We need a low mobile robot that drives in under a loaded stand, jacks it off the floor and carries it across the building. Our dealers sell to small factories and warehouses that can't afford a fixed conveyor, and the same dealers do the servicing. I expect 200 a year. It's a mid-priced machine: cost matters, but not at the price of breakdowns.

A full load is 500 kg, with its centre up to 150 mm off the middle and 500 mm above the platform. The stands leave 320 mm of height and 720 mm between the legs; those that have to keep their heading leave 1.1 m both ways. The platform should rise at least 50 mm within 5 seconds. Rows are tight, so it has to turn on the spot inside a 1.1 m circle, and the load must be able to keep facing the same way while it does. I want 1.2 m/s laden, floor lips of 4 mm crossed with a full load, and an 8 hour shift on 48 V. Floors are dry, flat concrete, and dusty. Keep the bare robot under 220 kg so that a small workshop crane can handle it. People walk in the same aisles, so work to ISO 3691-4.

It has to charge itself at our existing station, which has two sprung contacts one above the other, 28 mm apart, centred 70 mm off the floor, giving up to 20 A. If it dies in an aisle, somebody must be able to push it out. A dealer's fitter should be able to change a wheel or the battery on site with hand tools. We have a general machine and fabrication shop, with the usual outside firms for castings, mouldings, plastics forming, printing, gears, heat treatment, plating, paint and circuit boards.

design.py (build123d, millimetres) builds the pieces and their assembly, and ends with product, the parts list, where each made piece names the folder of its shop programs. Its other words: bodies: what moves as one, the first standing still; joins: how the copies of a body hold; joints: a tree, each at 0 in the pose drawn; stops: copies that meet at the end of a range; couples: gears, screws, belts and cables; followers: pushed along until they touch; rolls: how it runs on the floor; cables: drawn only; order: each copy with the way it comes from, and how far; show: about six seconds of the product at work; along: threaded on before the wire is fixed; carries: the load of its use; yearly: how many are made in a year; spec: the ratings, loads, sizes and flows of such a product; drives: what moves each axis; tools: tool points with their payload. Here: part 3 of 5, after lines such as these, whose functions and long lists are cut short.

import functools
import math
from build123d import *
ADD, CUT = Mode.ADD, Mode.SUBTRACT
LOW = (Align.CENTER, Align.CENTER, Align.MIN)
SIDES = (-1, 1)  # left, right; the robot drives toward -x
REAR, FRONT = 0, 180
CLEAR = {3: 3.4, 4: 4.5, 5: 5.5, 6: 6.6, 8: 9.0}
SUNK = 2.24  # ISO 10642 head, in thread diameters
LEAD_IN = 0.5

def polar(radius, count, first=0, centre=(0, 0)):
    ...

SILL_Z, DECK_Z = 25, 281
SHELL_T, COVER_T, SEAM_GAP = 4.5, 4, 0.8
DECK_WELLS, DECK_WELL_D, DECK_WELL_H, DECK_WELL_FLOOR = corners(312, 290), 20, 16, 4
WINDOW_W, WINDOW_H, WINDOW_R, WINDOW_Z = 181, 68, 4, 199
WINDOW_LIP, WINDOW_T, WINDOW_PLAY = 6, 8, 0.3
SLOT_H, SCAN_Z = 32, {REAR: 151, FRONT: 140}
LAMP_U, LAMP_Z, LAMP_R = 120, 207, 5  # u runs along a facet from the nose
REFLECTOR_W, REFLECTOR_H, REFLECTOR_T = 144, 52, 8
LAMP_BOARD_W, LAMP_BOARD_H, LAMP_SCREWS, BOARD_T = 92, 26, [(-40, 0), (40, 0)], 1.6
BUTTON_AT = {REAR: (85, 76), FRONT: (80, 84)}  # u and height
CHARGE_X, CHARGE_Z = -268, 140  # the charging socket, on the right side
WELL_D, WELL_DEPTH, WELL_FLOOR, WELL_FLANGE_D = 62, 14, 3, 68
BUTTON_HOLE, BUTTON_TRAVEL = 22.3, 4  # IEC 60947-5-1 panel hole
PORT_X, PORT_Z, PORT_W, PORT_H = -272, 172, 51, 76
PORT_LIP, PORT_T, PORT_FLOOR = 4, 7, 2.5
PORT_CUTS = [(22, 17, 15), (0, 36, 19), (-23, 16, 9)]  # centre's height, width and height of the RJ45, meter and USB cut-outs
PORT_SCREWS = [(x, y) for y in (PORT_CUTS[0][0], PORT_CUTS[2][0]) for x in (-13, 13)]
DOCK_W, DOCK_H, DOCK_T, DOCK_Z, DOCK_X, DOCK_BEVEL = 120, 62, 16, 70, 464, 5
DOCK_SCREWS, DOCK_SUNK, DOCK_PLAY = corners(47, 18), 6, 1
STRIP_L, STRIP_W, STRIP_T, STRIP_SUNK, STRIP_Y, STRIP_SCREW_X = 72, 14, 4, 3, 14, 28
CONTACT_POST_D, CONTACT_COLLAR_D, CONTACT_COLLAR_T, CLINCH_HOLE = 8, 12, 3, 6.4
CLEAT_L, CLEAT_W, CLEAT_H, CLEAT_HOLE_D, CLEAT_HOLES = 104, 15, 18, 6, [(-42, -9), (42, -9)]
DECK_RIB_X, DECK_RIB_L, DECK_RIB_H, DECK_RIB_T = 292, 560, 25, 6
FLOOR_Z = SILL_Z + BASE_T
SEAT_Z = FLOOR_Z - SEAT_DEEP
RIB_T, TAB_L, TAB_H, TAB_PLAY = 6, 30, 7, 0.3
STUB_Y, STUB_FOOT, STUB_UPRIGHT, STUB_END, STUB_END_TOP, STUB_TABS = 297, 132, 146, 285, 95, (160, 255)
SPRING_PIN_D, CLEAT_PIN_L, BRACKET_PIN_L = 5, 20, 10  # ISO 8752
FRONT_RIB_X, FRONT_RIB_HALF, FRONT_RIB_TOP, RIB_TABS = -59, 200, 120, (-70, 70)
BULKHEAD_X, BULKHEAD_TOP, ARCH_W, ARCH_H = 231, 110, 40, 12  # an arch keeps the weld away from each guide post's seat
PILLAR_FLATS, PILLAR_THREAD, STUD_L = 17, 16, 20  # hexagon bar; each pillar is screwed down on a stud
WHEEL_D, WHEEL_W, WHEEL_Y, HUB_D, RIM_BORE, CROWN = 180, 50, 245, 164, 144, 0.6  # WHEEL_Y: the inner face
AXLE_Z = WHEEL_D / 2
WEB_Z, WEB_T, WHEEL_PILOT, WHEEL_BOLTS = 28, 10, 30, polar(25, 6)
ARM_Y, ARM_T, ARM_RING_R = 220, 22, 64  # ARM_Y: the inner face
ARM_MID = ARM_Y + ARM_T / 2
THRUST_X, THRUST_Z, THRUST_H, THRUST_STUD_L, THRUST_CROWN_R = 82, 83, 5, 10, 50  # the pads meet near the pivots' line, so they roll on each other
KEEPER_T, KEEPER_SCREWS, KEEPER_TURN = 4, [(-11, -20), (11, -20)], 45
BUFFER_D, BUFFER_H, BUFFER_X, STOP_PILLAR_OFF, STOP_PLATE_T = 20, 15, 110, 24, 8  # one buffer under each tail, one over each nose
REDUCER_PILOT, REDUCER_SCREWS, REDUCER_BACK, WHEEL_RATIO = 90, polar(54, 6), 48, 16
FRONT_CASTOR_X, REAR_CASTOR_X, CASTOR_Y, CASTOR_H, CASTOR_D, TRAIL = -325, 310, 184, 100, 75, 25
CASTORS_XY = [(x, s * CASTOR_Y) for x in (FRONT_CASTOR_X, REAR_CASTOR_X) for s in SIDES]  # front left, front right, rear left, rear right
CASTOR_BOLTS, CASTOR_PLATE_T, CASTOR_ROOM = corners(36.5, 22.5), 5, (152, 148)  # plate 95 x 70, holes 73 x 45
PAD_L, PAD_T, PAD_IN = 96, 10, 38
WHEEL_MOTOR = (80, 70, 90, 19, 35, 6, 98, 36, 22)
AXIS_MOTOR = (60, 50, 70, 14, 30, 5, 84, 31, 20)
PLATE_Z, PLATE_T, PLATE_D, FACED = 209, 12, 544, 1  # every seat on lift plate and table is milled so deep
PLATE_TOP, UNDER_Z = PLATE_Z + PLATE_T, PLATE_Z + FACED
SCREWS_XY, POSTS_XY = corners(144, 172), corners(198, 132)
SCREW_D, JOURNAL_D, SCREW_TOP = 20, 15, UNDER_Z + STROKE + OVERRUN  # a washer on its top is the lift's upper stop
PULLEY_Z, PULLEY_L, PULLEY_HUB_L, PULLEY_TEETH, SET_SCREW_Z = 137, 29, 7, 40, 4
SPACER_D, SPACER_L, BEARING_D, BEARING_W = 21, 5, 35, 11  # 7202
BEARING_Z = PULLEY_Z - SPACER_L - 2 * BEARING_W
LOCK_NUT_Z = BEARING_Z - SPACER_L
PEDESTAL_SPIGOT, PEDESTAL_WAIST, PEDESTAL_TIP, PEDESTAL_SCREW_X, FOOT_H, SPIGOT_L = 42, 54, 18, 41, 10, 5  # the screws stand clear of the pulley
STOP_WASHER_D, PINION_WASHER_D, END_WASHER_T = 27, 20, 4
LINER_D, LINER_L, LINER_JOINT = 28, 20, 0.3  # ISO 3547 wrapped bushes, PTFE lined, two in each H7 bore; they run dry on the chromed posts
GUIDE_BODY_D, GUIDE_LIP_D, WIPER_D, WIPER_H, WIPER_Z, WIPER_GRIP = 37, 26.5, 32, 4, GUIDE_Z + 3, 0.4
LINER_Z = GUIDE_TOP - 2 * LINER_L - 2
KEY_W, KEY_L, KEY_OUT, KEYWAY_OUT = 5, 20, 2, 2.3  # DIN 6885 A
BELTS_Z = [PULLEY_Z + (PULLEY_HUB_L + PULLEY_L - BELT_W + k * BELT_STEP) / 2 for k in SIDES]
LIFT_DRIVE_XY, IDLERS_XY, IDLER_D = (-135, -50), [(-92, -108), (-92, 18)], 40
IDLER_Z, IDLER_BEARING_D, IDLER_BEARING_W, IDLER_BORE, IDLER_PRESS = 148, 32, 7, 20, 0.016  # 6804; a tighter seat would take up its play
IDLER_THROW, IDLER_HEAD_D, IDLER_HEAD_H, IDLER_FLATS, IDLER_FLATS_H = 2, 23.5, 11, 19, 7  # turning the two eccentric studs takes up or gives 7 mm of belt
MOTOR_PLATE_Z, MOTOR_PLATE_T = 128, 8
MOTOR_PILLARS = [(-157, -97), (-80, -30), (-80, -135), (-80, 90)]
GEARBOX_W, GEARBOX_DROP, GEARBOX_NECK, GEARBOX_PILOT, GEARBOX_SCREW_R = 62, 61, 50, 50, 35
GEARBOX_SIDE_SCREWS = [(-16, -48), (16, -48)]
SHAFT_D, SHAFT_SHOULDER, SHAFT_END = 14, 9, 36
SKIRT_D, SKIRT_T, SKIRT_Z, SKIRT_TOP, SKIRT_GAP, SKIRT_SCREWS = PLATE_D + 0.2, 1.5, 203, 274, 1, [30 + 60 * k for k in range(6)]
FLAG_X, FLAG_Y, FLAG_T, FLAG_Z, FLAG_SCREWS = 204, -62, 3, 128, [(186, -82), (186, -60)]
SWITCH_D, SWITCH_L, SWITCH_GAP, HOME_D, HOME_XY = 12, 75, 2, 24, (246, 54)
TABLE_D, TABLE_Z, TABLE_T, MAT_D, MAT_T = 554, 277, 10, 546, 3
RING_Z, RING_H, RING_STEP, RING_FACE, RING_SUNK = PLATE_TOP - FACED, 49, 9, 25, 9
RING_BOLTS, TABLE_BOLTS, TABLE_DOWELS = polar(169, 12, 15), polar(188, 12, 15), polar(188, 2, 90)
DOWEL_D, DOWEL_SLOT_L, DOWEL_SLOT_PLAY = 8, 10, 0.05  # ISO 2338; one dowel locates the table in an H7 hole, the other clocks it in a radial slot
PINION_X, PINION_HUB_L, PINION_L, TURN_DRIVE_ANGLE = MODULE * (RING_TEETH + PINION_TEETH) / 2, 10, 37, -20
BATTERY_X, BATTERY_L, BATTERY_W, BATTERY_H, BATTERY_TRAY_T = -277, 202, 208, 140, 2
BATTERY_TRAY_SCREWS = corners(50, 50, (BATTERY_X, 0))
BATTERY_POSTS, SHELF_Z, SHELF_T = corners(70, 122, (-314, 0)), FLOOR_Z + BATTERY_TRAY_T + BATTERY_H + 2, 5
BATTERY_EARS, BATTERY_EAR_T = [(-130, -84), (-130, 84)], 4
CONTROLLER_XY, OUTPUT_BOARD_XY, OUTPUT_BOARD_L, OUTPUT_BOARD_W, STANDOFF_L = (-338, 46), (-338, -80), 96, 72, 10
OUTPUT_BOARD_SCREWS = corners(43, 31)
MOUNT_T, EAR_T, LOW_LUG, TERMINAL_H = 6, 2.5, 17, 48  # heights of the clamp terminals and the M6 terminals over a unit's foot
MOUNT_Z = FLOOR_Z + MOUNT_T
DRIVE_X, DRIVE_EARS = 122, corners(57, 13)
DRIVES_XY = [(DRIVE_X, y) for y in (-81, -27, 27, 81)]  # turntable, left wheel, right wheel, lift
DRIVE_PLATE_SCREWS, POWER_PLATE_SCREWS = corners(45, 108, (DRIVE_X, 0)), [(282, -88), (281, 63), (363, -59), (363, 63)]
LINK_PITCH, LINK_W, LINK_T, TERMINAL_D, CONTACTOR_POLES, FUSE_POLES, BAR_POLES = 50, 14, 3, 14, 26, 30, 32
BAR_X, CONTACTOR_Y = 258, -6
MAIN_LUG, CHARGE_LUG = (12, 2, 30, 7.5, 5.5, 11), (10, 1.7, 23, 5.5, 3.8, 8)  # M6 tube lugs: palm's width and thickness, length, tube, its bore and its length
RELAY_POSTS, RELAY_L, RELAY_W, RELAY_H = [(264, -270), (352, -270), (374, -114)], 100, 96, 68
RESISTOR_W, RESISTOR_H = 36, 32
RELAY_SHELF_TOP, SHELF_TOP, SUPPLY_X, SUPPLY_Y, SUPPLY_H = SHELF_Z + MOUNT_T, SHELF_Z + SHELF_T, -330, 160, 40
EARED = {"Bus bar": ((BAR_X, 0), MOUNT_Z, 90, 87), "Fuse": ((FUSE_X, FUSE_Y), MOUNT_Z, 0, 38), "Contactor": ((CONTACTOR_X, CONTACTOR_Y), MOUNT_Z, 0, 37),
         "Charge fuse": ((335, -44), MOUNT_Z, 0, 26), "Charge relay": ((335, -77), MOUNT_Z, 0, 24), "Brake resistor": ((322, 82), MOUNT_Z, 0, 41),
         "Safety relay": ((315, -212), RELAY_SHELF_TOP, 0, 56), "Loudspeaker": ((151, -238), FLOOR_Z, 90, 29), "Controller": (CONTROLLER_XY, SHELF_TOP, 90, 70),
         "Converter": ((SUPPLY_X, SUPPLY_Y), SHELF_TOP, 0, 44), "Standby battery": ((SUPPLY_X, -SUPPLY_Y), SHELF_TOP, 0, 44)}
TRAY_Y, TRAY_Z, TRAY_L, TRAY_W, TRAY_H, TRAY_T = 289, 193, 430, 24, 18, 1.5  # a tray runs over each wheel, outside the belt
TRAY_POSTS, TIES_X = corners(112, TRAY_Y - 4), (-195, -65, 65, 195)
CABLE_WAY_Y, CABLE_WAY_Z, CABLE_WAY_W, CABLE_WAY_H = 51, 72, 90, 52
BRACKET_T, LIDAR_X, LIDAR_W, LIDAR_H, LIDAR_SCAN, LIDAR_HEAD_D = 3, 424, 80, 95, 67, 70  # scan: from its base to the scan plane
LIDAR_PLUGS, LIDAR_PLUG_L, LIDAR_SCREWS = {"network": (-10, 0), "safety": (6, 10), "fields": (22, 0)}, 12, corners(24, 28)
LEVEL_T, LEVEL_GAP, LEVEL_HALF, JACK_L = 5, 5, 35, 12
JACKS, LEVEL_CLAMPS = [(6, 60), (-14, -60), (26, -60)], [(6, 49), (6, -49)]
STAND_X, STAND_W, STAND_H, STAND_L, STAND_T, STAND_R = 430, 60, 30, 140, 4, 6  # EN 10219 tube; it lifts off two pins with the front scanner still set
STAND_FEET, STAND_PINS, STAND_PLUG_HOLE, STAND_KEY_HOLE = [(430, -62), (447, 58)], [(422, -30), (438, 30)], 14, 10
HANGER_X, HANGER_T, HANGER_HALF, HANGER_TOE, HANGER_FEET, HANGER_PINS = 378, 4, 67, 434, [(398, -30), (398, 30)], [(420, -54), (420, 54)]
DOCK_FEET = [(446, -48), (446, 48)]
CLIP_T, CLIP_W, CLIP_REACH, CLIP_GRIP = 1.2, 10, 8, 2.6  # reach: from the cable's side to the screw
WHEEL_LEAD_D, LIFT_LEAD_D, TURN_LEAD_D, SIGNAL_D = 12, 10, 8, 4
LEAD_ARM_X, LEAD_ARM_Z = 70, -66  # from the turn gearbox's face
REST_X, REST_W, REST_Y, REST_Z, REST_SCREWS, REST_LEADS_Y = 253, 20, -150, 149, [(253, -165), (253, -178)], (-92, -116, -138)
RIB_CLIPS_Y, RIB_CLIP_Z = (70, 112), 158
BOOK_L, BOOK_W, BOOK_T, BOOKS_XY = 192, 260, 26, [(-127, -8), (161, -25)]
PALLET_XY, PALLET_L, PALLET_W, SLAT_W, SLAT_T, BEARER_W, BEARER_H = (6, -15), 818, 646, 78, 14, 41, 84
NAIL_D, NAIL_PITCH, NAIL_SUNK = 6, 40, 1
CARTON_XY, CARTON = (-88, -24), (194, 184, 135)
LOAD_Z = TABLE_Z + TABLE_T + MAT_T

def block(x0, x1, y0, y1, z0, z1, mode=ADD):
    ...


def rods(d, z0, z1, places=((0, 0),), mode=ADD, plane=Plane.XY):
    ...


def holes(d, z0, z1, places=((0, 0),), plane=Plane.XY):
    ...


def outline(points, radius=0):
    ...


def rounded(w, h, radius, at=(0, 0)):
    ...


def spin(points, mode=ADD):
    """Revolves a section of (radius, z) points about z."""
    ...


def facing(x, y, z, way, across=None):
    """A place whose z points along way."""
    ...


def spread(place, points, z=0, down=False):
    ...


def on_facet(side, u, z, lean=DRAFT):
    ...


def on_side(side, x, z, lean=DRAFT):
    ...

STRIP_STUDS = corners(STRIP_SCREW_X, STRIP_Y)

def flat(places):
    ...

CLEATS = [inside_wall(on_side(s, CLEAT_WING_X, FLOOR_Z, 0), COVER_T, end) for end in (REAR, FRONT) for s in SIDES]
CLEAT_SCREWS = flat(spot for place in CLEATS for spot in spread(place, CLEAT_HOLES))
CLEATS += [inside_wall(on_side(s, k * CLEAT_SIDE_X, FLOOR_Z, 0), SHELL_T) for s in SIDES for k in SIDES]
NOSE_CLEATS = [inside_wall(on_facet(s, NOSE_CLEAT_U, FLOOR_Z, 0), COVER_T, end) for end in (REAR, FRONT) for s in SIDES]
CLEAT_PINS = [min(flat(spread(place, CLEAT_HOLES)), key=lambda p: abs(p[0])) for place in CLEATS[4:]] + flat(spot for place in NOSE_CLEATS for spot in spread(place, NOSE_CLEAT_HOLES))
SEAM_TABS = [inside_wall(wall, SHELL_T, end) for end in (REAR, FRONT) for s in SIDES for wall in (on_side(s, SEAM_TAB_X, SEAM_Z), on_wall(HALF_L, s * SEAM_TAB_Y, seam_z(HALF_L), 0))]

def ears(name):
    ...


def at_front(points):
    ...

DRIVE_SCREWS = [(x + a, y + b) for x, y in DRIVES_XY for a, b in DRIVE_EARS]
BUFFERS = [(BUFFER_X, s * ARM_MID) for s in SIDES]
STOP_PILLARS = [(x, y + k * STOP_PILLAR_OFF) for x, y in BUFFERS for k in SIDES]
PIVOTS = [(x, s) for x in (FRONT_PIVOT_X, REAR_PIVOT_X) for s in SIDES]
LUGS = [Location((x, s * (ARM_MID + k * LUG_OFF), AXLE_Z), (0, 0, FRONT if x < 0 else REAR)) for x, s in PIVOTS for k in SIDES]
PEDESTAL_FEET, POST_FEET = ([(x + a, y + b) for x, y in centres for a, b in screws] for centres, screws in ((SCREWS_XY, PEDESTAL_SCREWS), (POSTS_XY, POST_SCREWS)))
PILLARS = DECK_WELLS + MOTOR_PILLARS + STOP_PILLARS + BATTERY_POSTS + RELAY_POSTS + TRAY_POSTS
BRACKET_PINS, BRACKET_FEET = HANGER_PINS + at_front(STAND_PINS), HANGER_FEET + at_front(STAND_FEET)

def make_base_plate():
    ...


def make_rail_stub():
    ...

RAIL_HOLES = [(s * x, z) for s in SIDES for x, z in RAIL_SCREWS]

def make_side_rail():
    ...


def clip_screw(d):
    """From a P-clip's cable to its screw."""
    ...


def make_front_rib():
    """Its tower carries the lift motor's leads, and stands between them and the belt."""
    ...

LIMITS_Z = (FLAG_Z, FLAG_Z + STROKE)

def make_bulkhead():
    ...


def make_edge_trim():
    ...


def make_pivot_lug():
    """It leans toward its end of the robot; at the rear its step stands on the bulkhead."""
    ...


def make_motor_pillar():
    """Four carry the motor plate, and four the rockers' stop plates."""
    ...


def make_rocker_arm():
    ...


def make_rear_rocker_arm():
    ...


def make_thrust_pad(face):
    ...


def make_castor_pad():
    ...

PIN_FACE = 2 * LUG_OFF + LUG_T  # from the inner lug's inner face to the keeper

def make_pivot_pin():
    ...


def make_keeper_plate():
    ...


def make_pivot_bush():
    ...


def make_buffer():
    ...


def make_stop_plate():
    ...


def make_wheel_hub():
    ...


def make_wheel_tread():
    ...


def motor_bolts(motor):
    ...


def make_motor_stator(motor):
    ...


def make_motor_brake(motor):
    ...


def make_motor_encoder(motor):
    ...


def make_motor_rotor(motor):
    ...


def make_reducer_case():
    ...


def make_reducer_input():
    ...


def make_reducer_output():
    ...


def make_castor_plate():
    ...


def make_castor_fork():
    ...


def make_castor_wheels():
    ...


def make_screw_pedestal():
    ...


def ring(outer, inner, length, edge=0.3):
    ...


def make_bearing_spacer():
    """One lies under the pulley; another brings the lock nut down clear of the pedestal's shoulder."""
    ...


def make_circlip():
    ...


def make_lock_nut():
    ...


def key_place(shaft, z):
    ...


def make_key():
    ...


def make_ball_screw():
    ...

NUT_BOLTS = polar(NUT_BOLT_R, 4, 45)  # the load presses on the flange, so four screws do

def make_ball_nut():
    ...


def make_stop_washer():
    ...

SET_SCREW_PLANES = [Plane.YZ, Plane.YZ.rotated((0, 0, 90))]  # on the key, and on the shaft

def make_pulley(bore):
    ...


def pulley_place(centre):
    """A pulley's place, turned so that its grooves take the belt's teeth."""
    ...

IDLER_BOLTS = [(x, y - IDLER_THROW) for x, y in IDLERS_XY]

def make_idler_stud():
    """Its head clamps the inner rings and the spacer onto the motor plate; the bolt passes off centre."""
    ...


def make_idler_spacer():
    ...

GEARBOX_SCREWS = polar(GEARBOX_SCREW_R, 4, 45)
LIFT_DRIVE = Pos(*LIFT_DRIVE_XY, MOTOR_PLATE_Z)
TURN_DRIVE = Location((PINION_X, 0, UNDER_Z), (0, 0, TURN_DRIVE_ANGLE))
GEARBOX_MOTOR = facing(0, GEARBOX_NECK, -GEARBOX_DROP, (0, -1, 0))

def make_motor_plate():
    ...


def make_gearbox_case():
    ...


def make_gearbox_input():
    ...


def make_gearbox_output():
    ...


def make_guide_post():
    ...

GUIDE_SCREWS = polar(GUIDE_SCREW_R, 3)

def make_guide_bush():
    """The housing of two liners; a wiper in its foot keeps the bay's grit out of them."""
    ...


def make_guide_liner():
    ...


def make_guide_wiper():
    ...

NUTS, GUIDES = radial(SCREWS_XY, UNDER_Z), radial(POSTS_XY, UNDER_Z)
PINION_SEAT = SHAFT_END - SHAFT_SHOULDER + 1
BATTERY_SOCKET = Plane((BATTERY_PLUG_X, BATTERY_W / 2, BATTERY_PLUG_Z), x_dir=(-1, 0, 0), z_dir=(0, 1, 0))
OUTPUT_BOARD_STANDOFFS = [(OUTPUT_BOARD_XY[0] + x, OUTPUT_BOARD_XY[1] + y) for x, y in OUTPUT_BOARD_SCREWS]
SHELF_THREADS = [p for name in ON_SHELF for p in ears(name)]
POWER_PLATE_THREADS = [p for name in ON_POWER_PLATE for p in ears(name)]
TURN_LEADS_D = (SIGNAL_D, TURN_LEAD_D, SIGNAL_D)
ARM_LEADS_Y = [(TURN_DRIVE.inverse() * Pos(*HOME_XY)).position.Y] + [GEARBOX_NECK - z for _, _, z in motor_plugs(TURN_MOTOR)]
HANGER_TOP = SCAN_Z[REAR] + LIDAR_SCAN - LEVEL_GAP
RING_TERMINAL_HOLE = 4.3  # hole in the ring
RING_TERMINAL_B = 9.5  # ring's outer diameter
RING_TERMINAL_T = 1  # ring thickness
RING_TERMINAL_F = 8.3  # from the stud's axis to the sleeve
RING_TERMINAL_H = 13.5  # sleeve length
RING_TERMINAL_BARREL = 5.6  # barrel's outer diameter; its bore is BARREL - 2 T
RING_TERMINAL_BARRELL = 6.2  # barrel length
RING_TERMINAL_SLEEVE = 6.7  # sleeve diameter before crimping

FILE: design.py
def make_ring_terminal_terminal():
    with BuildPart() as terminal:
        with BuildSketch():
            Circle(RING_TERMINAL_B / 2)
            with Locations((RING_TERMINAL_F / 2 - 0.1, 0)):
                Rectangle(RING_TERMINAL_F - 0.2, 0.85 * RING_TERMINAL_BARREL)  # the neck, which runs into the barrel
            Circle(RING_TERMINAL_HOLE / 2, mode=Mode.SUBTRACT)
        extrude(amount=RING_TERMINAL_T)
        with BuildSketch(Plane.YZ.offset(RING_TERMINAL_F - 0.8)):
            with Locations((0, RING_TERMINAL_BARREL / 2)):
                Circle(RING_TERMINAL_BARREL / 2)
                Circle(RING_TERMINAL_BARREL / 2 - RING_TERMINAL_T, mode=Mode.SUBTRACT)
        extrude(amount=RING_TERMINAL_BARRELL)
    return terminal.part


def make_ring_terminal_sleeve():
    with BuildPart() as sleeve:
        with BuildSketch(Plane.YZ.offset(RING_TERMINAL_F)):
            with Locations((0, RING_TERMINAL_BARREL / 2)):
                Circle(RING_TERMINAL_SLEEVE / 2)
                Circle(RING_TERMINAL_BARREL / 2 + 0.03, mode=Mode.SUBTRACT)
        extrude(amount=RING_TERMINAL_H)
        fillet(sleeve.edges().filter_by(GeomType.CIRCLE).group_by(Axis.X)[-1].sort_by(SortBy.RADIUS)[-1], 0.2)
    return sleeve.part


def make_tube_lug(sizes):
    palm, t, length, tube, bore, barrel = sizes
    end, axis = length - palm / 2, [(0, tube / 2)]
    with BuildPart() as lug:
        rods(palm, 0, t)
        block(0, palm / 2, -palm / 2, palm / 2, 0, t)
        loft([Plane.YZ.offset(palm / 2) * rounded(palm, t, 0.2 * t, (0, t / 2)), Plane.YZ.offset(end - barrel) * rounded(tube, tube, 0.48 * tube, *axis)])
        rods(tube, end - barrel, end, axis, plane=Plane.YZ)
        holes(bore, end - barrel, end, axis, Plane.YZ)
        holes(6.4, 0, t)
    return lug.part


LINK_HOLES = [(0, 0), (LINK_PITCH, 0)]


def make_power_link():
    with BuildPart() as link:
        extrude(rounded(LINK_PITCH + 16, LINK_W, 3, (LINK_PITCH / 2, 0)), LINK_T)
        holes(CLEAR[6], 0, LINK_T, LINK_HOLES)
    return link.part


def make_lidar():
    base, neck, top, r = -LIDAR_SCAN, -SLOT_H / 2, LIDAR_H - LIDAR_SCAN, LIDAR_HEAD_D / 2
    with BuildPart() as lidar:
        extrude(Pos(0, 0, base) * rounded(LIDAR_W, LIDAR_W, 10), neck - base)
        spin([(0, neck), (r - 5, neck), (r - 1, -neck), (r, -neck), (r, top - 3), (r - 3, top), (0, top)])
        extrude(Plane.YZ.offset(LIDAR_W / 2) * rounded(30, 16, 2, (0, neck - 16)), -1, mode=CUT)  # display
        holes(5, base, base + 9, LIDAR_SCREWS)
        rods(12, base - LIDAR_PLUG_L, base, LIDAR_PLUGS.values())
    return lidar.part


def foot(reach, width):
    """A unit's flange with its two ears."""
    extrude(rounded(2 * reach + 10, width, 4), EAR_T)
    holes(CLEAR[4], 0, EAR_T, [(-reach, 0), (reach, 0)])


def fins(length, width, z0, z1, count):
    """Grooves along x that leave cooling fins."""
    with Locations((0, 0, z0)):
        with GridLocations(0, width / (count + 0.5), 1, count):
            Box(length, width / (2 * count + 1), z1 - z0, align=LOW, mode=CUT)


DRIVE_H, DRIVE_PLUGS = 70, {"encoder": -42, "motor": -18, "auxiliary": 2, "bus in": 16, "bus out": 30, "enable": 44}


def make_servo_drive():
    with BuildPart() as drive:
        extrude(rounded(124, 38, 4), EAR_T)
        holes(CLEAR[4], 0, EAR_T, DRIVE_EARS)
        block(-51, 51, -19, 19, EAR_T, DRIVE_H)
        with Locations((0, 19, 6)):
            with GridLocations(9, 0, 10, 1):
                Box(5, 16, DRIVE_H, align=LOW, mode=CUT)
        for name, x in DRIVE_PLUGS.items():
            half = 10 if name == "motor" else 5
            block(x - half, x + half, -7, 7, DRIVE_H, DRIVE_H + 8)
        block(51, 58, -7, 7, LOW_LUG - 7, LOW_LUG + 7)
    return drive.part


POLES = {"Fuse": polar(FUSE_POLES / 2, 2, 180), "Contactor": polar(CONTACTOR_POLES / 2, 2, 180), "Bus bar": [(CONTACTOR_Y, 0), (CONTACTOR_Y + BAR_POLES, 0)]}
POLE_THREAD = 12


def poles(name, z):
    """Two tapped M6 terminals that rise from z, with a barrier between them."""
    middle = sum(x for x, _ in POLES[name]) / 2
    rods(TERMINAL_D, z, TERMINAL_H, POLES[name])
    holes(6, TERMINAL_H - POLE_THREAD, TERMINAL_H, POLES[name])
    block(middle - 1.5, middle + 1.5, -13, 13, z, TERMINAL_H + 9)


def make_fuse():
    with BuildPart() as holder:
        foot(EARED["Fuse"][3], 28)
        extrude(rounded(56, 28, 3), TERMINAL_H - 6)
        poles("Fuse", TERMINAL_H - 6)
    return holder.part


def make_bus_bar():
    with BuildPart() as bar:
        foot(EARED["Bus bar"][3], 26)
        extrude(rounded(164, 26, 1), 27)
        fins(158, 12, 25, 27, 1)
        poles("Bus bar", 25)
    return bar.part


def make_contactor():
    with BuildPart() as contactor:
        foot(EARED["Contactor"][3], 24)
        rods(52, 0, TERMINAL_H - 4)
        fillet(contactor.edges().sort_by(Axis.Z)[-1], 3)
        poles("Contactor", TERMINAL_H - 4)
        block(-24, -12, -24, -12, TERMINAL_H - 18, TERMINAL_H - 8)  # the coil's plug
    return contactor.part


def make_charge_fuse():
    with BuildPart() as holder:
        foot(EARED["Charge fuse"][3], 14)
        extrude(rounded(40, 18, 3), 18)
    return holder.part


def make_charge_relay():
    with BuildPart() as relay:
        foot(EARED["Charge relay"][3], 20)
        extrude(rounded(36, 32, 3), 34)
        block(-5, 5, -7, 7, 34, 40)
    return relay.part


def make_safety_relay():
    with BuildPart() as relay:
        foot(EARED["Safety relay"][3], 30)
        extrude(rounded(RELAY_L, RELAY_W, 2), RELAY_H)
    return relay.part


def supply_case(name):
    foot(EARED[name][3], 30)
    extrude(rounded(76, 36, 4), SUPPLY_H - 6)
    for s in SIDES:
        block(s * 22, s * 34, -7, 7, SUPPLY_H - 6, SUPPLY_H)


def make_converter():
    with BuildPart() as converter:
        supply_case("Converter")
        fins(36, 34, SUPPLY_H - 16, SUPPLY_H, 4)
    return converter.part


def make_standby_battery():
    with BuildPart() as battery:
        supply_case("Standby battery")
    return battery.part


def make_brake_resistor():
    with BuildPart() as resistor:
        foot(EARED["Brake resistor"][3], 24)
        block(-35, 35, -RESISTOR_W / 2, RESISTOR_W / 2, 0, RESISTOR_H)
        fins(50, RESISTOR_W - 2, RESISTOR_H - 6, RESISTOR_H, 4)
    return resistor.part


def make_loudspeaker():
    with BuildPart() as speaker:
        foot(EARED["Loudspeaker"][3], 14)
        spin([(0, 8), (8, 8), (20, 0), (24, 0), (24, 4), (15, 13), (15, 24), (0, 24)])
    return speaker.part


CONTROLLER_H = 42


def make_controller():
    with BuildPart() as controller:
        foot(EARED["Controller"][3], 30)
        extrude(rounded(128, 90, 5), CONTROLLER_H)
        fins(110, 80, CONTROLLER_H - 6, CONTROLLER_H, 8)
        block(-56, 56, -49, 49, 4, 30)
        block(-68, -64, -34, -14, 5, 16)
    return controller.part


def make_proximity_switch():
    with BuildPart() as switch:
        rods(SWITCH_D, -SWITCH_L, 0)
        chamfer(switch.edges().filter_by(GeomType.CIRCLE), LEAD_IN)
    return switch.part


def make_antenna():
    with BuildPart() as antenna:
        extrude(rounded(90, 28, 2), -2)
    return antenna.part


def make_network_socket():
    with BuildPart() as socket:
        extrude(rounded(35, 12, 4), -7)
        extrude(rounded(20, 18, 2), -26)
        extrude(rounded(PORT_CUTS[0][1] - 0.6, PORT_CUTS[0][2] - 0.6, 1.5), PORT_FLOOR)
        block(-6, 6, -4.5, 3.5, -12, PORT_FLOOR, CUT)
        block(-3, 3, 3.5, 5.5, -12, PORT_FLOOR, CUT)
        holes(3, -7, 0, [(x, 0) for x, _ in PORT_SCREWS[:2]])
    return socket.part


def make_usb_socket():
    with BuildPart() as socket:
        extrude(rounded(35, 11, 4), -7)
        extrude(rounded(18, 11, 2), -26)
        extrude(rounded(PORT_CUTS[2][1] - 0.6, PORT_CUTS[2][2] - 0.6, 1.5), PORT_FLOOR)
        block(-6.3, 6.3, -2.6, 2.6, -8, PORT_FLOOR, CUT)
        block(-5.5, 5.5, 0.2, 2, -8, PORT_FLOOR - 0.5)
        holes(3, -7, 0, [(x, 0) for x, _ in PORT_SCREWS[:2]])
    return socket.part


def make_meter():
    _, w, h = PORT_CUTS[1]
    with BuildPart() as meter:
        extrude(rounded(w + 5, h + 4, 1), 2.5)
        extrude(Pos(0, 0, 2.5) * rounded(w - 4, h - 4, 0.5), -1, mode=CUT)
        extrude(rounded(w - 0.4, h - 0.4, 1.6), -18)
        for s in SIDES:
            extrude(Plane.XZ * outline([(s * (w / 2 - 0.3), -PORT_FLOOR), (s * (w / 2 + 0.5), -PORT_FLOOR), (s * (w / 2 - 0.3), -9)]), 4, both=True)
    return meter.part


OPERATOR_DEEP = 38


def make_operator_body():
    with BuildPart() as body:
        rods(42, 0, 8)
        chamfer(body.edges().sort_by(Axis.Z)[-1], 1)
        rods(22, -11.5, 0)
        rods(21.2, -12.5, -11.5)
        rods(22, -14, -12.5)
        holes(16.1, -8, 8)
    return body.part


def make_operator_nut():
    return ring(29, 22, 5, 0.5)


def make_operator_contacts():
    with BuildPart() as contacts:
        extrude(Pos(0, 0, -10) * rounded(30, 34, 3), 10 - OPERATOR_DEEP)
        holes(22, -14, -10)
        for s in SIDES:
            block(s * 10.6, s * 11.5, -2, 2, -12.5, -11.5)
            block(s * 12.5, s * 13.5, -4, 4, -22, -10, CUT)
        block(-0.5, 0.5, -17, 17, -OPERATOR_DEEP, -18, CUT)
    return contacts.part


def make_stop_head():
    with BuildPart() as head:
        rods(35, 8 + BUTTON_TRAVEL, 26)
        fillet(head.edges().sort_by(Axis.Z)[-1], 3)
        rods(16, BUTTON_TRAVEL - 8, 14)
    return head.part


def make_switch_knob():
    with BuildPart() as knob:
        rods(25, 8.1, 13)
        extrude(Pos(0, 0, 13) * rounded(28, 14, 5), 13)
        fillet(knob.edges().group_by(Axis.Z)[-1], 2)
        rods(16, -7.9, 10)
    return knob.part


CHARGE_SOCKET_DEEP = 32


def make_charge_socket():
    """With its screw cap on, it stays inside the well."""
    with BuildPart() as socket:
        rods(32, 0, 4)
        rods(28, 4, WELL_DEPTH - 1)
        fillet(socket.edges().sort_by(Axis.Z)[-1], 2)
        rods(22, -12, 0)
        rods(19, -CHARGE_SOCKET_DEEP, -12)
    return socket.part


# ================================================================ Standard parts

SOCKET = {3: 2.5, 4: 3, 5: 4, 6: 5, 8: 6}
CAP_HEAD = {3: 5.5, 4: 7, 5: 8.5, 6: 10, 8: 13}
BUTTON_HEAD = {4: (7.6, 2.2), 5: (9.5, 2.75), 6: (10.5, 3.3)}

HEXAGON = {"ISO10511 M4": (4, 7, 3.8), "ISO10511 M8": (8, 13, 6.8), "ISO4035 M12x1": (12, 18, 6)}


def hexagon(across, z):
    with BuildSketch(Plane.XY.offset(z)) as shape:
        RegularPolygon(across / 2, 6, major_radius=False)
    return shape.sketch


@functools.cache
def make_screw(name):
    """A screw by its standard name; the face under its head, or the top of a countersunk or headless one, lies on z = 0."""
    kind, size = name.split()
    d, length = map(float, size.lstrip("M").split("x"))
    r = d / 2
    if kind == "ISO4762":
        head, top, key = [(r, 0), (CAP_HEAD[d] / 2, 0), (CAP_HEAD[d] / 2, 0.9 * d), (CAP_HEAD[d] / 2 - 0.1 * d, d)], d, SOCKET[d]
    elif kind == "ISO10642":
        head, top, key = [(r, r - SUNK * r), (SUNK * r, 0)], 0, SOCKET[d] * 0.8
    elif kind == "ISO7380":
        (across, top), key = BUTTON_HEAD[d], SOCKET[d] * 0.8
        head = [(r, 0), (across / 2, 0), (across / 2, 0.15 * top), (0.42 * across, 0.6 * top), (0.27 * across, top)]
    elif kind == "ISO4026":
        head, top, key = [(r, 0)], 0, r
    elif kind == "TAPPING":
        head, top, key = [(r, 0), (2.1, 0), (2.1, 1), (1.4, 1.8)], 1.8, 1.5
    else:
        head, top, key = [(r, 0), (2.75, 0), (2.75, 1.3), (1.8, 2.4)], 2.4, 2
    with BuildPart() as screw:
        spin([(0, -length), (r - 0.12 * d, -length), (r, 0.12 * d - length), *head, (0, top)])
        extrude(hexagon(key, top), -0.45 * d, mode=CUT)
    return screw.part


def make_nut(name):
    d, across, height = HEXAGON[name]
    with BuildPart() as nut:
        extrude(hexagon(across, 0), height)
        if name.startswith("ISO10511"):
            rods(0.9 * across, height, height + 0.3 * d)
        holes(d, 0, 2 * height)
    return nut.part


def make_spring_pin(length):
    with BuildPart() as pin:
        rods(SPRING_PIN_D, 0, length)
        chamfer(pin.edges().filter_by(GeomType.CIRCLE), LEAD_IN)
        holes(SPRING_PIN_D - 2, 0, length)
        block(0, SPRING_PIN_D, -0.3, 0.3, 0, length, CUT)
    return pin.part


def make_sleeve(outer, inner, z0, z1):
    with BuildPart() as sleeve:
        rods(outer, z0, z1)
        holes(inner, z0, z1)
    return sleeve.part


def make_clinch_nut():
    with BuildPart() as nut:
        rods(8.7, 0, 2)
        rods(CLINCH_HOLE, -0.9, 0)
        holes(5, -0.9, 2)
    return nut.part


def make_dowel():
    with BuildPart() as dowel:
        rods(DOWEL_D, 0, 20)
        chamfer(dowel.edges().filter_by(GeomType.CIRCLE), 0.8)
    return dowel.part


# ================================================================ Cargo

def make_book_pages():
    with BuildPart() as pages:
        block(-BOOK_L / 2, BOOK_L / 2 - 1, -BOOK_W / 2, BOOK_W / 2, 1, BOOK_T - 1)
    return pages.part


def make_book_cover():
    with BuildPart() as cover:
        block(-BOOK_L / 2, BOOK_L / 2, -BOOK_W / 2, BOOK_W / 2, 0, BOOK_T)
        block(-BOOK_L / 2, BOOK_L / 2 - 1, -BOOK_W / 2, BOOK_W / 2, 1, BOOK_T - 1, CUT)
    return cover.part


def board(length, width, height):
    with BuildPart() as timber:
        Box(length, width, height, align=LOW)
        chamfer(timber.edges(), 0.8)
    return timber.part


def make_pallet():
    slat, bearer, bearers, top = board(PALLET_L, SLAT_W, SLAT_T), board(BEARER_W, PALLET_W, BEARER_H), (PALLET_L - BEARER_W) / 2, 2 * SLAT_T + BEARER_H
    with BuildPart() as pallet:
        for count, z in ((3, 0), (5, SLAT_T + BEARER_H)):
            with Locations((0, 0, z)):
                with GridLocations(0, (PALLET_W - SLAT_W) / (count - 1), 1, count):
                    add(slat)
        with Locations((0, 0, SLAT_T)):
            with GridLocations(bearers, 0, 3, 1):
                add(bearer)
        with GridLocations(bearers, (PALLET_W - SLAT_W) / 4, 3, 5):
            holes(NAIL_D, top - NAIL_SUNK, top, [(0, s * NAIL_PITCH / 2) for s in SIDES])
        holes(22, PALLET_L / 2 - BEARER_W, PALLET_L / 2, [(100 - PALLET_W / 2, SLAT_T + BEARER_H / 2)], Plane.YZ)
    return pallet.part


def make_carton():
    with BuildPart() as carton:
        Box(*CARTON, align=LOW)
        fillet(carton.edges(), 2)
    return carton.part


# ================================================================ Where everything goes

HERE, UP, DOWN = Location(), (0, 0, 1), (0, 0, -1)
UPRIGHT, OVER = Rot(90, 0, 0), Rot(180, 0, 0)
ENDS = {end: Rot(0, 0, end) for end in (REAR, FRONT)}
HANDS = {"left": -1, "right": 1}


def level(points, z, down=False):
    return spread(HERE, points, z, down)


def each(places, step):
    return [place * step for place in places]


def pattern(places, points, z=0, down=False):
    return [spot for place in places for spot in spread(place, points, z, down)]


def outboard(y):
    return [facing(0, s * y, AXLE_Z, (0, s, 0)) for s in SIDES]


def eared(name):
    centre, z, turn, _ = EARED[name]
    return Location((*centre, z), (0, 0, turn))


WINDOWS = [on_side(s, 0, WINDOW_Z).location for s in SIDES]
LAMPS = [ENDS[end] * on_facet(s, LAMP_U, LAMP_Z).location for end in ENDS for s in SIDES]
LAMP_BOARDS = each(LAMPS, Pos(0, 0, -COVER_T - REFLECTOR_T - BOARD_T))
WELLS = [ENDS[end] * on_facet(s, *BUTTON_AT[end]).location for s in SIDES for end in ENDS] + [ENDS[FRONT] * on_side(-1, -CHARGE_X, CHARGE_Z).location]
OPERATORS = each(WELLS, Pos(0, 0, -WELL_DEPTH))  # rear stop, front stop, main switch, brake release, charging socket
OPERATOR_NUTS = each(OPERATORS, Pos(0, 0, -WELL_FLOOR) * OVER)
PANEL = ENDS[FRONT] * on_side(1, -PORT_X, PORT_Z).location * Pos(0, 0, -COVER_T)
DOCK = facing(DOCK_X, 0, DOCK_Z, (1, 0, 0))
PINS = [facing(x, s * (ARM_MID - PIN_FACE / 2), AXLE_Z, (0, s, 0), (-s, 0, 0)) * Rot(0, 0, math.copysign(KEEPER_TURN, s * x)) for x, s in PIVOTS]
WHEEL_MOTORS, AXIS_MOTORS = outboard(ARM_Y - REDUCER_BACK), [LIFT_DRIVE * GEARBOX_MOTOR, TURN_DRIVE * GEARBOX_MOTOR]
CASTORS = level(CASTORS_XY, CASTOR_H)
SPINDLES, DRIVE_PULLEY = [pulley_place(centre) for centre in SCREWS_XY], pulley_place(LIFT_DRIVE_XY)
PINION = Pos(PINION_X, 0, UNDER_Z + SHAFT_SHOULDER)
SPINDLE_BEARINGS = [Pos(*centre, BEARING_Z + k * BEARING_W) for centre in SCREWS_XY for k in range(2)]
IDLER_BEARINGS = [Pos(*centre, IDLER_Z + k * IDLER_BEARING_W) for centre in IDLERS_XY for k in range(2)]
IDLER_TOP, MOTOR_PLATE_TOP = IDLER_Z + 2 * IDLER_BEARING_W, MOTOR_PLATE_Z + MOTOR_PLATE_T
LIMITS = [facing(FLAG_X + SWITCH_GAP, FLAG_Y, z, (-1, 0, 0)) for z in LIMITS_Z]
LIDARS = [ENDS[end] * Pos(LIDAR_X, 0, SCAN_Z[end]) * way for end, way in ((REAR, OVER), (FRONT, HERE))]
LEVEL_PLATES = each(LIDARS, Pos(0, 0, -LIDAR_SCAN - LEVEL_T))
LEVEL_SEATS = list(zip(LEVEL_PLATES, (HANGER_TOP, FLOOR_Z + STAND_H)))
(FUSE_IN, FUSE_OUT), (CONTACTOR_OUT, CONTACTOR_IN), (BAR_PLUS, BAR_MINUS) = (level(flat(spread(eared(name), places)), MOUNT_Z + TERMINAL_H) for name, places in POLES.items())
ARMS = [Pos(0, s * ARM_MID, AXLE_Z) * UPRIGHT for s in SIDES]
THRUST_PADS = [(THRUST_X, s * ARM_MID) for s in SIDES]
OUTPUT_BOARD = Pos(*OUTPUT_BOARD_XY, SHELF_Z + STANDOFF_L)
BATTERY = Pos(BATTERY_X, 0, FLOOR_Z + BATTERY_TRAY_T)
RAILS = [facing(0, s * (STUB_Y + RIB_T / 2), 0, (0, s, 0), (-s, 0, 0)) for s in SIDES]
TERMINALS = [DOCK * Pos(s * STRIP_SCREW_X, s * STRIP_Y, -CONTACT_COLLAR_T) * Rot(180, 0, 90 + 90 * s) for s in SIDES]
ARM_CLIPS = [TURN_DRIVE * Location((LEAD_ARM_X, y, LEAD_ARM_Z), (0, 0, 90)) for y in ARM_LEADS_Y]
REST_CLIPS = [Location((REST_X, y, REST_Z), (0, 0, 90)) for y in REST_LEADS_Y]
RIB_CLIPS = [facing(FRONT_RIB_X + RIB_T / 2, y, RIB_CLIP_Z, (1, 0, 0)) for y in RIB_CLIPS_Y]
WELL_Z, PALLET_Z = DECK_Z - DECK_WELL_H, LOAD_Z + BOOK_T

AT = {
    "Base plate": [Pos(0, 0, SILL_Z)],
    "Cleat pin": level(CLEAT_PINS, SILL_Z),
    "Bracket pin": level(BRACKET_PINS, FLOOR_Z + HANGER_T - BRACKET_PIN_L),
    "Rail stub": [end * Pos(0, s * STUB_Y, 0) * UPRIGHT for end in ENDS.values() for s in SIDES],
    "Side rail": RAILS,
    "Front rib": [facing(FRONT_RIB_X, 0, 0, (1, 0, 0))],
    "Bulkhead": [facing(BULKHEAD_X, 0, 0, (1, 0, 0))],
    "Edge trim": [facing(BULKHEAD_X, s * CABLE_WAY_Y, CABLE_WAY_Z, (1, 0, 0)) for s in SIDES],
    "Pivot lug": each(LUGS, UPRIGHT),
    "Buffer": level(BUFFERS, FLOOR_Z) + level(BUFFERS, MOTOR_PLATE_Z, True),
    "Stop plate": level(BUFFERS, MOTOR_PLATE_Z),
    **dict.fromkeys(("Rocker arm", "Rear rocker arm"), ARMS),
    "Flat pad": level(THRUST_PADS, THRUST_Z - THRUST_H),
    "Crowned pad": level(THRUST_PADS, THRUST_Z + THRUST_H, True),
    "Castor pad": [castor * Rot(0, 0, 90 - 90 * s) for castor, s in zip(CASTORS, 2 * SIDES)],
    "Pivot bush": [facing(x, s * ARM_MID + k * ARM_T / 2, AXLE_Z, (0, k, 0)) for x, s in PIVOTS for k in SIDES],
    "Pivot pin": PINS,
    "Keeper plate": each(PINS, Pos(0, 0, PIN_FACE)),
    **dict.fromkeys(("Reducer case", "Reducer output"), outboard(ARM_Y)),
    **dict.fromkeys(("Reducer input", "Wheel motor stator", "Wheel motor rotor", "Wheel motor brake", "Wheel motor encoder"), WHEEL_MOTORS),
    **dict.fromkeys(("Wheel hub", "Wheel tread"), outboard(WHEEL_Y)),
    **dict.fromkeys(("Castor plate", "Castor fork"), CASTORS),
    "Castor nut": pattern(CASTORS, CASTOR_BOLTS, -CASTOR_PLATE_T, True),
    "Castor wheels": each(CASTORS, Pos(TRAIL, 0, CASTOR_D / 2 - CASTOR_H) * UPRIGHT),

    "Screw pedestal": level(SCREWS_XY, SEAT_Z),
    **dict.fromkeys(("Spindle bearing inner", "Spindle bearing outer"), SPINDLE_BEARINGS),
    "Circlip": level(SCREWS_XY, BEARING_Z + 2 * BEARING_W),
    "Lock nut": level(SCREWS_XY, LOCK_NUT_Z),
    "Bearing spacer": [Pos(*centre, z) for centre in SCREWS_XY for z in (PULLEY_Z - SPACER_L, LOCK_NUT_Z)],
    **dict.fromkeys(("Ball screw", "Screw pulley"), SPINDLES),
    "Ball nut": NUTS,
    "Stop washer": level(SCREWS_XY, SCREW_TOP),
    "Key": each(SPINDLES, key_place(JOURNAL_D, 0).location) + each([DRIVE_PULLEY, PINION], key_place(SHAFT_D, 0).location),
    "Guide post": level(POSTS_XY, SEAT_Z),
    "Guide bush": GUIDES,
    "Guide liner": [Pos(*centre, LINER_Z + k * LINER_L) for centre in POSTS_XY for k in range(2)],
    "Guide wiper": level(POSTS_XY, WIPER_Z),
    "Motor pillar": level(MOTOR_PILLARS + STOP_PILLARS, FLOOR_Z),
    "Motor plate": [Pos(0, 0, MOTOR_PLATE_Z)],
    "Lift gearbox case": [LIFT_DRIVE],
    "Lift gearbox input": AXIS_MOTORS[:1],
    "Lift gearbox output": [DRIVE_PULLEY * Pos(0, 0, -SHAFT_SHOULDER)],
    **dict.fromkeys(("Axis motor stator", "Axis motor rotor", "Axis motor brake", "Axis motor encoder"), AXIS_MOTORS[:1]),
    "Drive pulley": [DRIVE_PULLEY],
    "Idler spacer": level(IDLERS_XY, MOTOR_PLATE_TOP),
    **dict.fromkeys(("Idler stud", "Idler roller"), level(IDLERS_XY, IDLER_TOP, True)),
    **dict.fromkeys(("Idler bearing inner", "Idler bearing outer"), IDLER_BEARINGS),
    "Belt": [Pos(0, 0, z) for z in BELTS_Z],
    "Lift plate": [Pos(0, 0, PLATE_Z)],
    **dict.fromkeys(("Skirt", "Limit flag"), [HERE]),
    "Proximity switch": [*LIMITS, Pos(*HOME_XY, TABLE_Z - SWITCH_GAP)],
    "Switch nut": [facing(BULKHEAD_X + k * RIB_T / 2, FLAG_Y, z, (k, 0, 0)) for z in LIMITS_Z for k in SIDES] + level([HOME_XY], PLATE_TOP) + level([HOME_XY], PLATE_Z, True),

    **dict.fromkeys(("Slewing inner ring", "Slewing toothed ring"), [Pos(0, 0, RING_Z)]),
    **dict.fromkeys(("Turn gearbox case", "Lead arm"), [TURN_DRIVE]),
    **dict.fromkeys(("Turn gearbox input", "Turn motor stator", "Turn motor rotor", "Turn motor brake", "Turn motor encoder"), AXIS_MOTORS[1:]),
    "Turn gearbox output": [PINION * Pos(0, 0, -SHAFT_SHOULDER)],
    "Pinion": [PINION],
    "Pinion washer": [PINION * Pos(0, 0, PINION_SEAT)],
    "Table": [Pos(0, 0, TABLE_Z)],
    "Table dowel": level(TABLE_DOWELS, TABLE_Z + FACED - 12),
    "Table mat": [Pos(0, 0, TABLE_Z + TABLE_T)],

    "Battery tray": [Pos(BATTERY_X, 0, FLOOR_Z)],
    "Battery": [BATTERY],
    "Battery plug": [BATTERY * BATTERY_SOCKET.location],
    "Battery post": level(BATTERY_POSTS + RELAY_POSTS, FLOOR_Z),
    **dict.fromkeys(("Controller shelf", "Relay shelf"), [Pos(0, 0, SHELF_Z)]),
    "Board standoff": level(OUTPUT_BOARD_STANDOFFS, SHELF_Z),
    "Output board": [OUTPUT_BOARD],
    **dict.fromkeys(("Drive plate", "Power plate"), [Pos(0, 0, FLOOR_Z)]),
    "Servo drive": level(DRIVES_XY, MOUNT_Z),
    **{name: [eared(name)] for name in EARED},
    "Power link": [BAR_PLUS, CONTACTOR_IN * Rot(0, 0, 90)],
    "Battery lug": [FUSE_IN * Rot(0, 0, 60), BAR_MINUS * Rot(0, 0, 60)],
    "Charge lug": [CONTACTOR_IN * Location((0, 0, LINK_T), (0, 0, -90))],
    "Tray post": level(TRAY_POSTS, FLOOR_Z),
    "Cable tray": [end * Pos(0, TRAY_Y, TRAY_Z) for end in reversed(ENDS.values())],
    "Cable tie": level([(x, s * TRAY_Y) for s in SIDES for x in TIES_X], TRAY_Z),
    "Lead rest": [HERE],
    "Signal lead clip": ARM_CLIPS[::2] + REST_CLIPS[::2] + RIB_CLIPS[1:],
    "Turn lead clip": [ARM_CLIPS[1], REST_CLIPS[1]],
    "Lift lead clip": RIB_CLIPS[:1],
    "Lidar bracket": [HERE],
    "Lidar stand": [ENDS[FRONT] * Pos(0, 0, FLOOR_Z)],
    "Levelling plate": LEVEL_PLATES,
    "Lidar": LIDARS,
    "Dock bracket": [HERE],
    "Charging block": [DOCK],
    "Contact strip": spread(DOCK, [(0, s * STRIP_Y) for s in SIDES], DOCK_T - STRIP_SUNK),
    "Contact post": spread(DOCK, STRIP_STUDS),
    "Strip nut": spread(DOCK, STRIP_STUDS[1:3], -CONTACT_COLLAR_T, True) + each(TERMINALS, Pos(0, 0, RING_TERMINAL_T)),
    **dict.fromkeys(("Terminal ring", "Terminal sleeve"), TERMINALS),
    "Dock nut": spread(DOCK, DOCK_SCREWS, -BRACKET_T, True),

    **dict.fromkeys(("Shell", "Rear cover", "Rear left funnel", "Rear right funnel"), [ENDS[REAR]]),
    **dict.fromkeys(("Front cover", "Front left funnel", "Front right funnel"), [ENDS[FRONT]]),
    "Deck post": level(DECK_WELLS, FLOOR_Z),
    "Deck well": [Location((x, y, WELL_Z), (0, 0, 180 * (y < 0))) for x, y in DECK_WELLS],
    "Side window": WINDOWS,
    "Antenna": each(WINDOWS, Pos(0, 0, -WINDOW_T)),
    "Cleat": CLEATS,
    "Nose cleat": NOSE_CLEATS,
    "Seam tab": SEAM_TABS,
    "Deck rib": [facing(s * DECK_RIB_X, 0, DECK_Z - SHELL_T, (1, 0, 0)) for s in SIDES],
    "Lamp lens": [lamp * Pos(0, 0, -COVER_T / 2) * Rot(0, 90 - 90 * s, 0) for lamp, s in zip(LAMPS, 2 * SIDES)],
    "Lamp reflector": each(LAMP_BOARDS, Pos(0, 0, BOARD_T)),
    "Lamp board": LAMP_BOARDS,
    "Button well": WELLS,
    **dict.fromkeys(("Stop body", "Stop head", "Stop contacts"), OPERATORS[:2]),
    "Stop nut": OPERATOR_NUTS[:2],
    **dict.fromkeys(("Main switch body", "Main switch knob", "Main switch contacts"), OPERATORS[2:3]),
    "Main switch nut": OPERATOR_NUTS[2:3],
    **dict.fromkeys(("Release switch body", "Release switch knob", "Release switch contacts"), OPERATORS[3:4]),
    "Release switch nut": OPERATOR_NUTS[3:4],
    "Charge socket": OPERATORS[4:],
    "Charge socket nut": OPERATOR_NUTS[4:],
    "Service panel": [PANEL],
    "Network socket": [PANEL * Pos(0, PORT_CUTS[0][0], -PORT_T)],
    "Meter": [PANEL * Pos(0, PORT_CUTS[1][0], PORT_FLOOR - PORT_T)],
    "USB socket": [PANEL * Pos(0, PORT_CUTS[2][0], -PORT_T)],

    **dict.fromkeys(("Catalogue cover", "Catalogue pages"), level(BOOKS_XY, LOAD_Z)),
    "Pallet": [Pos(*PALLET_XY, PALLET_Z)],
    "Carton": level([CARTON_XY], PALLET_Z + 2 * SLAT_T + BEARER_H),
}

# Each screw's standard name and its places. Those without a lock nut get medium thread locker, but none that touches ABS or acrylic.
SCREWS = {
    "Pillar foot screw": (f"ISO4026 M6x{STUD_L}", level(PILLARS, SILL_Z + STUD_L)),
    "Column foot screw": ("ISO4762 M5x16", level(POST_FEET, SEAT_Z + FOOT_H)),
    "Pedestal screw": ("ISO4762 M6x16", level(PEDESTAL_FEET, SEAT_Z + FOOT_H)),
    "Stop plate screw": ("ISO7380 M6x20", level(STOP_PILLARS, MOTOR_PLATE_Z + STOP_PLATE_T)),
    "Cleat screw": ("ISO7380 M5x25", level(CLEAT_SCREWS, FLOOR_Z + CLEAT_H)),
    "Rail screw": ("ISO10642 M6x12", pattern(RAILS, RAIL_HOLES, RIB_T)),
    "Keeper screw": ("ISO4762 M5x12", pattern(AT["Keeper plate"], KEEPER_SCREWS, KEEPER_T)),
    "Reducer screw": ("ISO4762 M6x30", pattern(outboard(ARM_Y), REDUCER_SCREWS, ARM_T)),
    "Motor screw": ("ISO4762 M5x16", pattern(WHEEL_MOTORS, motor_bolts(WHEEL_MOTOR), -8, True) + pattern(AXIS_MOTORS, motor_bolts(AXIS_MOTOR), -8, True)),
    "Wheel bolt": ("ISO4762 M8x20", pattern(outboard(WHEEL_Y), WHEEL_BOLTS, WEB_Z + WEB_T)),
    "Front castor bolt": ("ISO4762 M8x30", pattern(CASTORS[:2], CASTOR_BOLTS, PAD_T)),
    "Rear castor bolt": ("ISO4762 M8x30", pattern(CASTORS[2:], CASTOR_BOLTS, PAD_T)),
    "Set screw": ("ISO4026 M5x10", [place * plane.location * Pos(0, SET_SCREW_Z, bore / 2 + out + 10) for place, bore in zip([*SPINDLES, DRIVE_PULLEY], 4 * [JOURNAL_D] + [SHAFT_D])
                                    for plane, out in zip(SET_SCREW_PLANES, (KEY_OUT, 0))]),
    "End screw": ("ISO10642 M5x12", each(AT["Stop washer"] + AT["Pinion washer"], Pos(0, 0, END_WASHER_T))),
    "Motor plate screw": ("ISO10642 M6x20", level(MOTOR_PILLARS, MOTOR_PLATE_TOP)),
    "Lift gearbox screw": ("ISO10642 M5x16", spread(LIFT_DRIVE, GEARBOX_SCREWS, MOTOR_PLATE_T)),
    "Idler bolt": ("ISO4762 M6x45", level(IDLER_BOLTS, IDLER_TOP + IDLER_HEAD_H)),
    "Ball nut screw": ("ISO4762 M6x20", pattern(NUTS, NUT_BOLTS, PLATE_T - FACED)),
    "Guide bush screw": ("ISO4762 M5x20", pattern(GUIDES, GUIDE_SCREWS, PLATE_T - FACED)),
    "Flag screw": ("ISO4762 M5x12", level(FLAG_SCREWS, PLATE_Z - FLAG_T, True)),
    "Skirt screw": ("ISO7380 M4x10", [Rot(0, 0, turn) * facing(SKIRT_D / 2 + SKIRT_T, 0, PLATE_Z + PLATE_T / 2, (1, 0, 0)) for turn in SKIRT_SCREWS]),
    "Turn gearbox screw": ("ISO4762 M5x20", spread(TURN_DRIVE, GEARBOX_SCREWS, PLATE_T - FACED)),
    "Lead arm screw": ("ISO4762 M5x10", spread(TURN_DRIVE * Plane.YZ.location, GEARBOX_SIDE_SCREWS, GEARBOX_W / 2 + BRACKET_T)),
    "Clip screw": ("ISO7380 M4x8", [clip * Pos(clip_screw(d), 0, CLIP_GRIP) for clip, d in zip(ARM_CLIPS + REST_CLIPS + RIB_CLIPS, (*TURN_LEADS_D, *TURN_LEADS_D, LIFT_LEAD_D, SIGNAL_D))]),
    "Ring bolt": ("ISO4762 M8x50", level(RING_BOLTS, RING_Z + RING_H - RING_SUNK)),
    "Table bolt": ("ISO10642 M8x25", level(TABLE_BOLTS, TABLE_Z + TABLE_T)),
    "Battery tray screw": ("ISO7380 M4x10", level(BATTERY_TRAY_SCREWS, FLOOR_Z + BATTERY_TRAY_T)),
    "Battery screw": ("ISO4762 M6x12", spread(BATTERY, BATTERY_EARS, BATTERY_EAR_T)),
    "Shelf screw": ("ISO7380 M6x16", level(BATTERY_POSTS, SHELF_TOP) + level(RELAY_POSTS, RELAY_SHELF_TOP)),
    "Controller screw": ("ISO4762 M4x8", level(SHELF_THREADS, SHELF_TOP + EAR_T)),
    "Board screw": ("ISO7045 M3x8", spread(OUTPUT_BOARD, OUTPUT_BOARD_SCREWS, BOARD_T)),
    "Plate screw": ("ISO4762 M5x12", level(DRIVE_PLATE_SCREWS + POWER_PLATE_SCREWS, MOUNT_Z)),
    "Unit screw": ("ISO4762 M4x8", level(DRIVE_SCREWS + POWER_PLATE_THREADS, MOUNT_Z + EAR_T) + level(ears("Loudspeaker"), FLOOR_Z + EAR_T)
                   + level(ears("Safety relay"), RELAY_SHELF_TOP + EAR_T) + level(REST_SCREWS, RELAY_SHELF_TOP + BRACKET_T)),
    "Cable tray screw": ("ISO7380 M6x16", level(TRAY_POSTS, TRAY_Z + TRAY_T)),
    "Terminal screw": ("ISO7380 M6x12", each([FUSE_OUT, CONTACTOR_OUT, BAR_PLUS], Pos(0, 0, LINK_T)) + each(AT["Battery lug"], Pos(0, 0, MAIN_LUG[1])) + each(AT["Charge lug"], Pos(0, 0, CHARGE_LUG[1]))),
    "Bracket screw": ("ISO4762 M5x10", level(DOCK_FEET, FLOOR_Z + BRACKET_T) + level(HANGER_FEET, FLOOR_Z + HANGER_T) + level(at_front(STAND_FEET), FLOOR_Z + STAND_T)),
    "Lidar screw": ("ISO10642 M5x12", pattern(LEVEL_PLATES, LIDAR_SCREWS, 0, True)),
    "Jack screw": (f"ISO4026 M5x{JACK_L}", [spot for plate, z in LEVEL_SEATS for spot in level(flat(spread(plate, JACKS)), z + JACK_L)]),
    "Clamp screw": ("ISO4762 M5x16", [spot for plate, z in LEVEL_SEATS for spot in level(flat(spread(plate, LEVEL_CLAMPS)), z + LEVEL_GAP + LEVEL_T)]),
    "Strip screw": ("ISO10642 M4x30", spread(DOCK, STRIP_STUDS, DOCK_T - STRIP_SUNK + STRIP_T)),
    "Dock screw": ("ISO4762 M5x16", spread(DOCK, DOCK_SCREWS, DOCK_T - DOCK_SUNK)),
    "Lamp screw": ("TAPPING 2.2x6.5", pattern(LAMP_BOARDS, LAMP_SCREWS, 0, True)),
    "Socket screw": ("ISO7045 M3x8", spread(PANEL, PORT_SCREWS, PORT_FLOOR - PORT_T)),
    "Deck screw": ("ISO7380 M6x16", level(DECK_WELLS, WELL_Z + DECK_WELL_FLOOR)),
}
AT.update({name: places for name, (_, places) in SCREWS.items()})


def placed(name, piece=None):
    piece = piece or make_screw(SCREWS[name][0])
    return [place * piece for place in AT[name]]


if __name__ == "__main__":
    assembly = Compound(children=[
        *placed("Base plate", make_base_plate()),  # Base plate
        *placed("Cleat pin", make_spring_pin(CLEAT_PIN_L)),  # Cleat pin
        *placed("Bracket pin", make_spring_pin(BRACKET_PIN_L)),  # Bracket pin
        *placed("Rail stub", make_rail_stub()),  # Rail stub
        *placed("Side rail", make_side_rail()),  # Side rail

        *placed("Front rib", make_front_rib()),  # Front rib
        *placed("Bulkhead", make_bulkhead()),  # Bulkhead
        *placed("Edge trim", make_edge_trim()),  # Edge trim
        *placed("Pivot lug", make_pivot_lug()),  # Pivot lug
        *placed("Buffer", make_buffer()),  # Buffer
        *placed("Stop plate", make_stop_plate()),  # Stop plate
        *placed("Rocker arm", make_rocker_arm()),  # Rocker arm
        *placed("Rear rocker arm", make_rear_rocker_arm()),  # Rear rocker arm
        *placed("Flat pad", make_thrust_pad("Flat")),  # Flat pad
        *placed("Crowned pad", make_thrust_pad("Crowned")),  # Crowned pad
        *placed("Castor pad", make_castor_pad()),  # Castor pad
        *placed("Pivot bush", make_pivot_bush()),  # Pivot bush
        *placed("Pivot pin", make_pivot_pin()),  # Pivot pin
        *placed("Keeper plate", make_keeper_plate()),  # Keeper plate
        *placed("Reducer case", make_reducer_case()),  # Reducer case
        *placed("Reducer output", make_reducer_output()),  # Reducer output
        *placed("Reducer input", make_reducer_input()),  # Reducer input
        *placed("Wheel motor stator", make_motor_stator(WHEEL_MOTOR)),  # Wheel motor stator
        *placed("Wheel motor rotor", make_motor_rotor(WHEEL_MOTOR)),  # Wheel motor rotor
        *placed("Wheel motor brake", make_motor_brake(WHEEL_MOTOR)),  # Wheel motor brake
        *placed("Wheel motor encoder", make_motor_encoder(WHEEL_MOTOR)),  # Wheel motor encoder
        *placed("Wheel hub", make_wheel_hub()),  # Wheel hub
        *placed("Wheel tread", make_wheel_tread()),  # Wheel tread
        *placed("Castor plate", make_castor_plate()),  # Castor plate
        *placed("Castor fork", make_castor_fork()),  # Castor fork
        *placed("Castor nut", make_nut("ISO10511 M8")),  # Castor nut
        *placed("Castor wheels", make_castor_wheels()),  # Castor wheels
        *placed("Screw pedestal", make_screw_pedestal()),  # Screw pedestal
        *placed("Spindle bearing inner", ring(23, JOURNAL_D, BEARING_W, LEAD_IN)),  # Spindle bearing inner
        *placed("Spindle bearing outer", ring(BEARING_D, 23.1, BEARING_W, LEAD_IN)),  # Spindle bearing outer
        *placed("Circlip", make_circlip()),  # Circlip
        *placed("Lock nut", make_lock_nut()),  # Lock nut
        *placed("Bearing spacer", make_bearing_spacer()),  # Bearing spacer
        *placed("Ball screw", make_ball_screw()),  # Ball screw
        *placed("Screw pulley", make_pulley(JOURNAL_D)),  # Screw pulley
        *placed("Ball nut", make_ball_nut()),  # Ball nut
        *placed("Stop washer", make_stop_washer()),  # Stop washer
        *placed("Key", make_key()),  # Key
        *placed("Guide post", make_guide_post()),  # Guide post
        *placed("Guide bush", make_guide_bush()),  # Guide bush
        *placed("Guide liner", make_guide_liner()),  # Guide liner
        *placed("Guide wiper", make_guide_wiper()),  # Guide wiper
        *placed("Motor pillar", make_motor_pillar()),  # Motor pillar
        *placed("Motor plate", make_motor_plate()),  # Motor plate
        *placed("Lift gearbox case", make_gearbox_case()),  # Lift gearbox case
        *placed("Lift gearbox input", make_gearbox_input()),  # Lift gearbox input
        *placed("Lift gearbox output", make_gearbox_output()),  # Lift gearbox output
        *placed("Axis motor stator", make_motor_stator(AXIS_MOTOR)),  # Axis motor stator
        *placed("Axis motor rotor", make_motor_rotor(AXIS_MOTOR)),  # Axis motor rotor
        *placed("Axis motor brake", make_motor_brake(AXIS_MOTOR)),  # Axis motor brake
        *placed("Axis motor encoder", make_motor_encoder(AXIS_MOTOR)),  # Axis motor encoder
        *placed("Drive pulley", make_pulley(SHAFT_D)),  # Drive pulley
        *placed("Idler spacer", make_idler_spacer()),  # Idler spacer
        *placed("Idler stud", make_idler_stud()),  # Idler stud
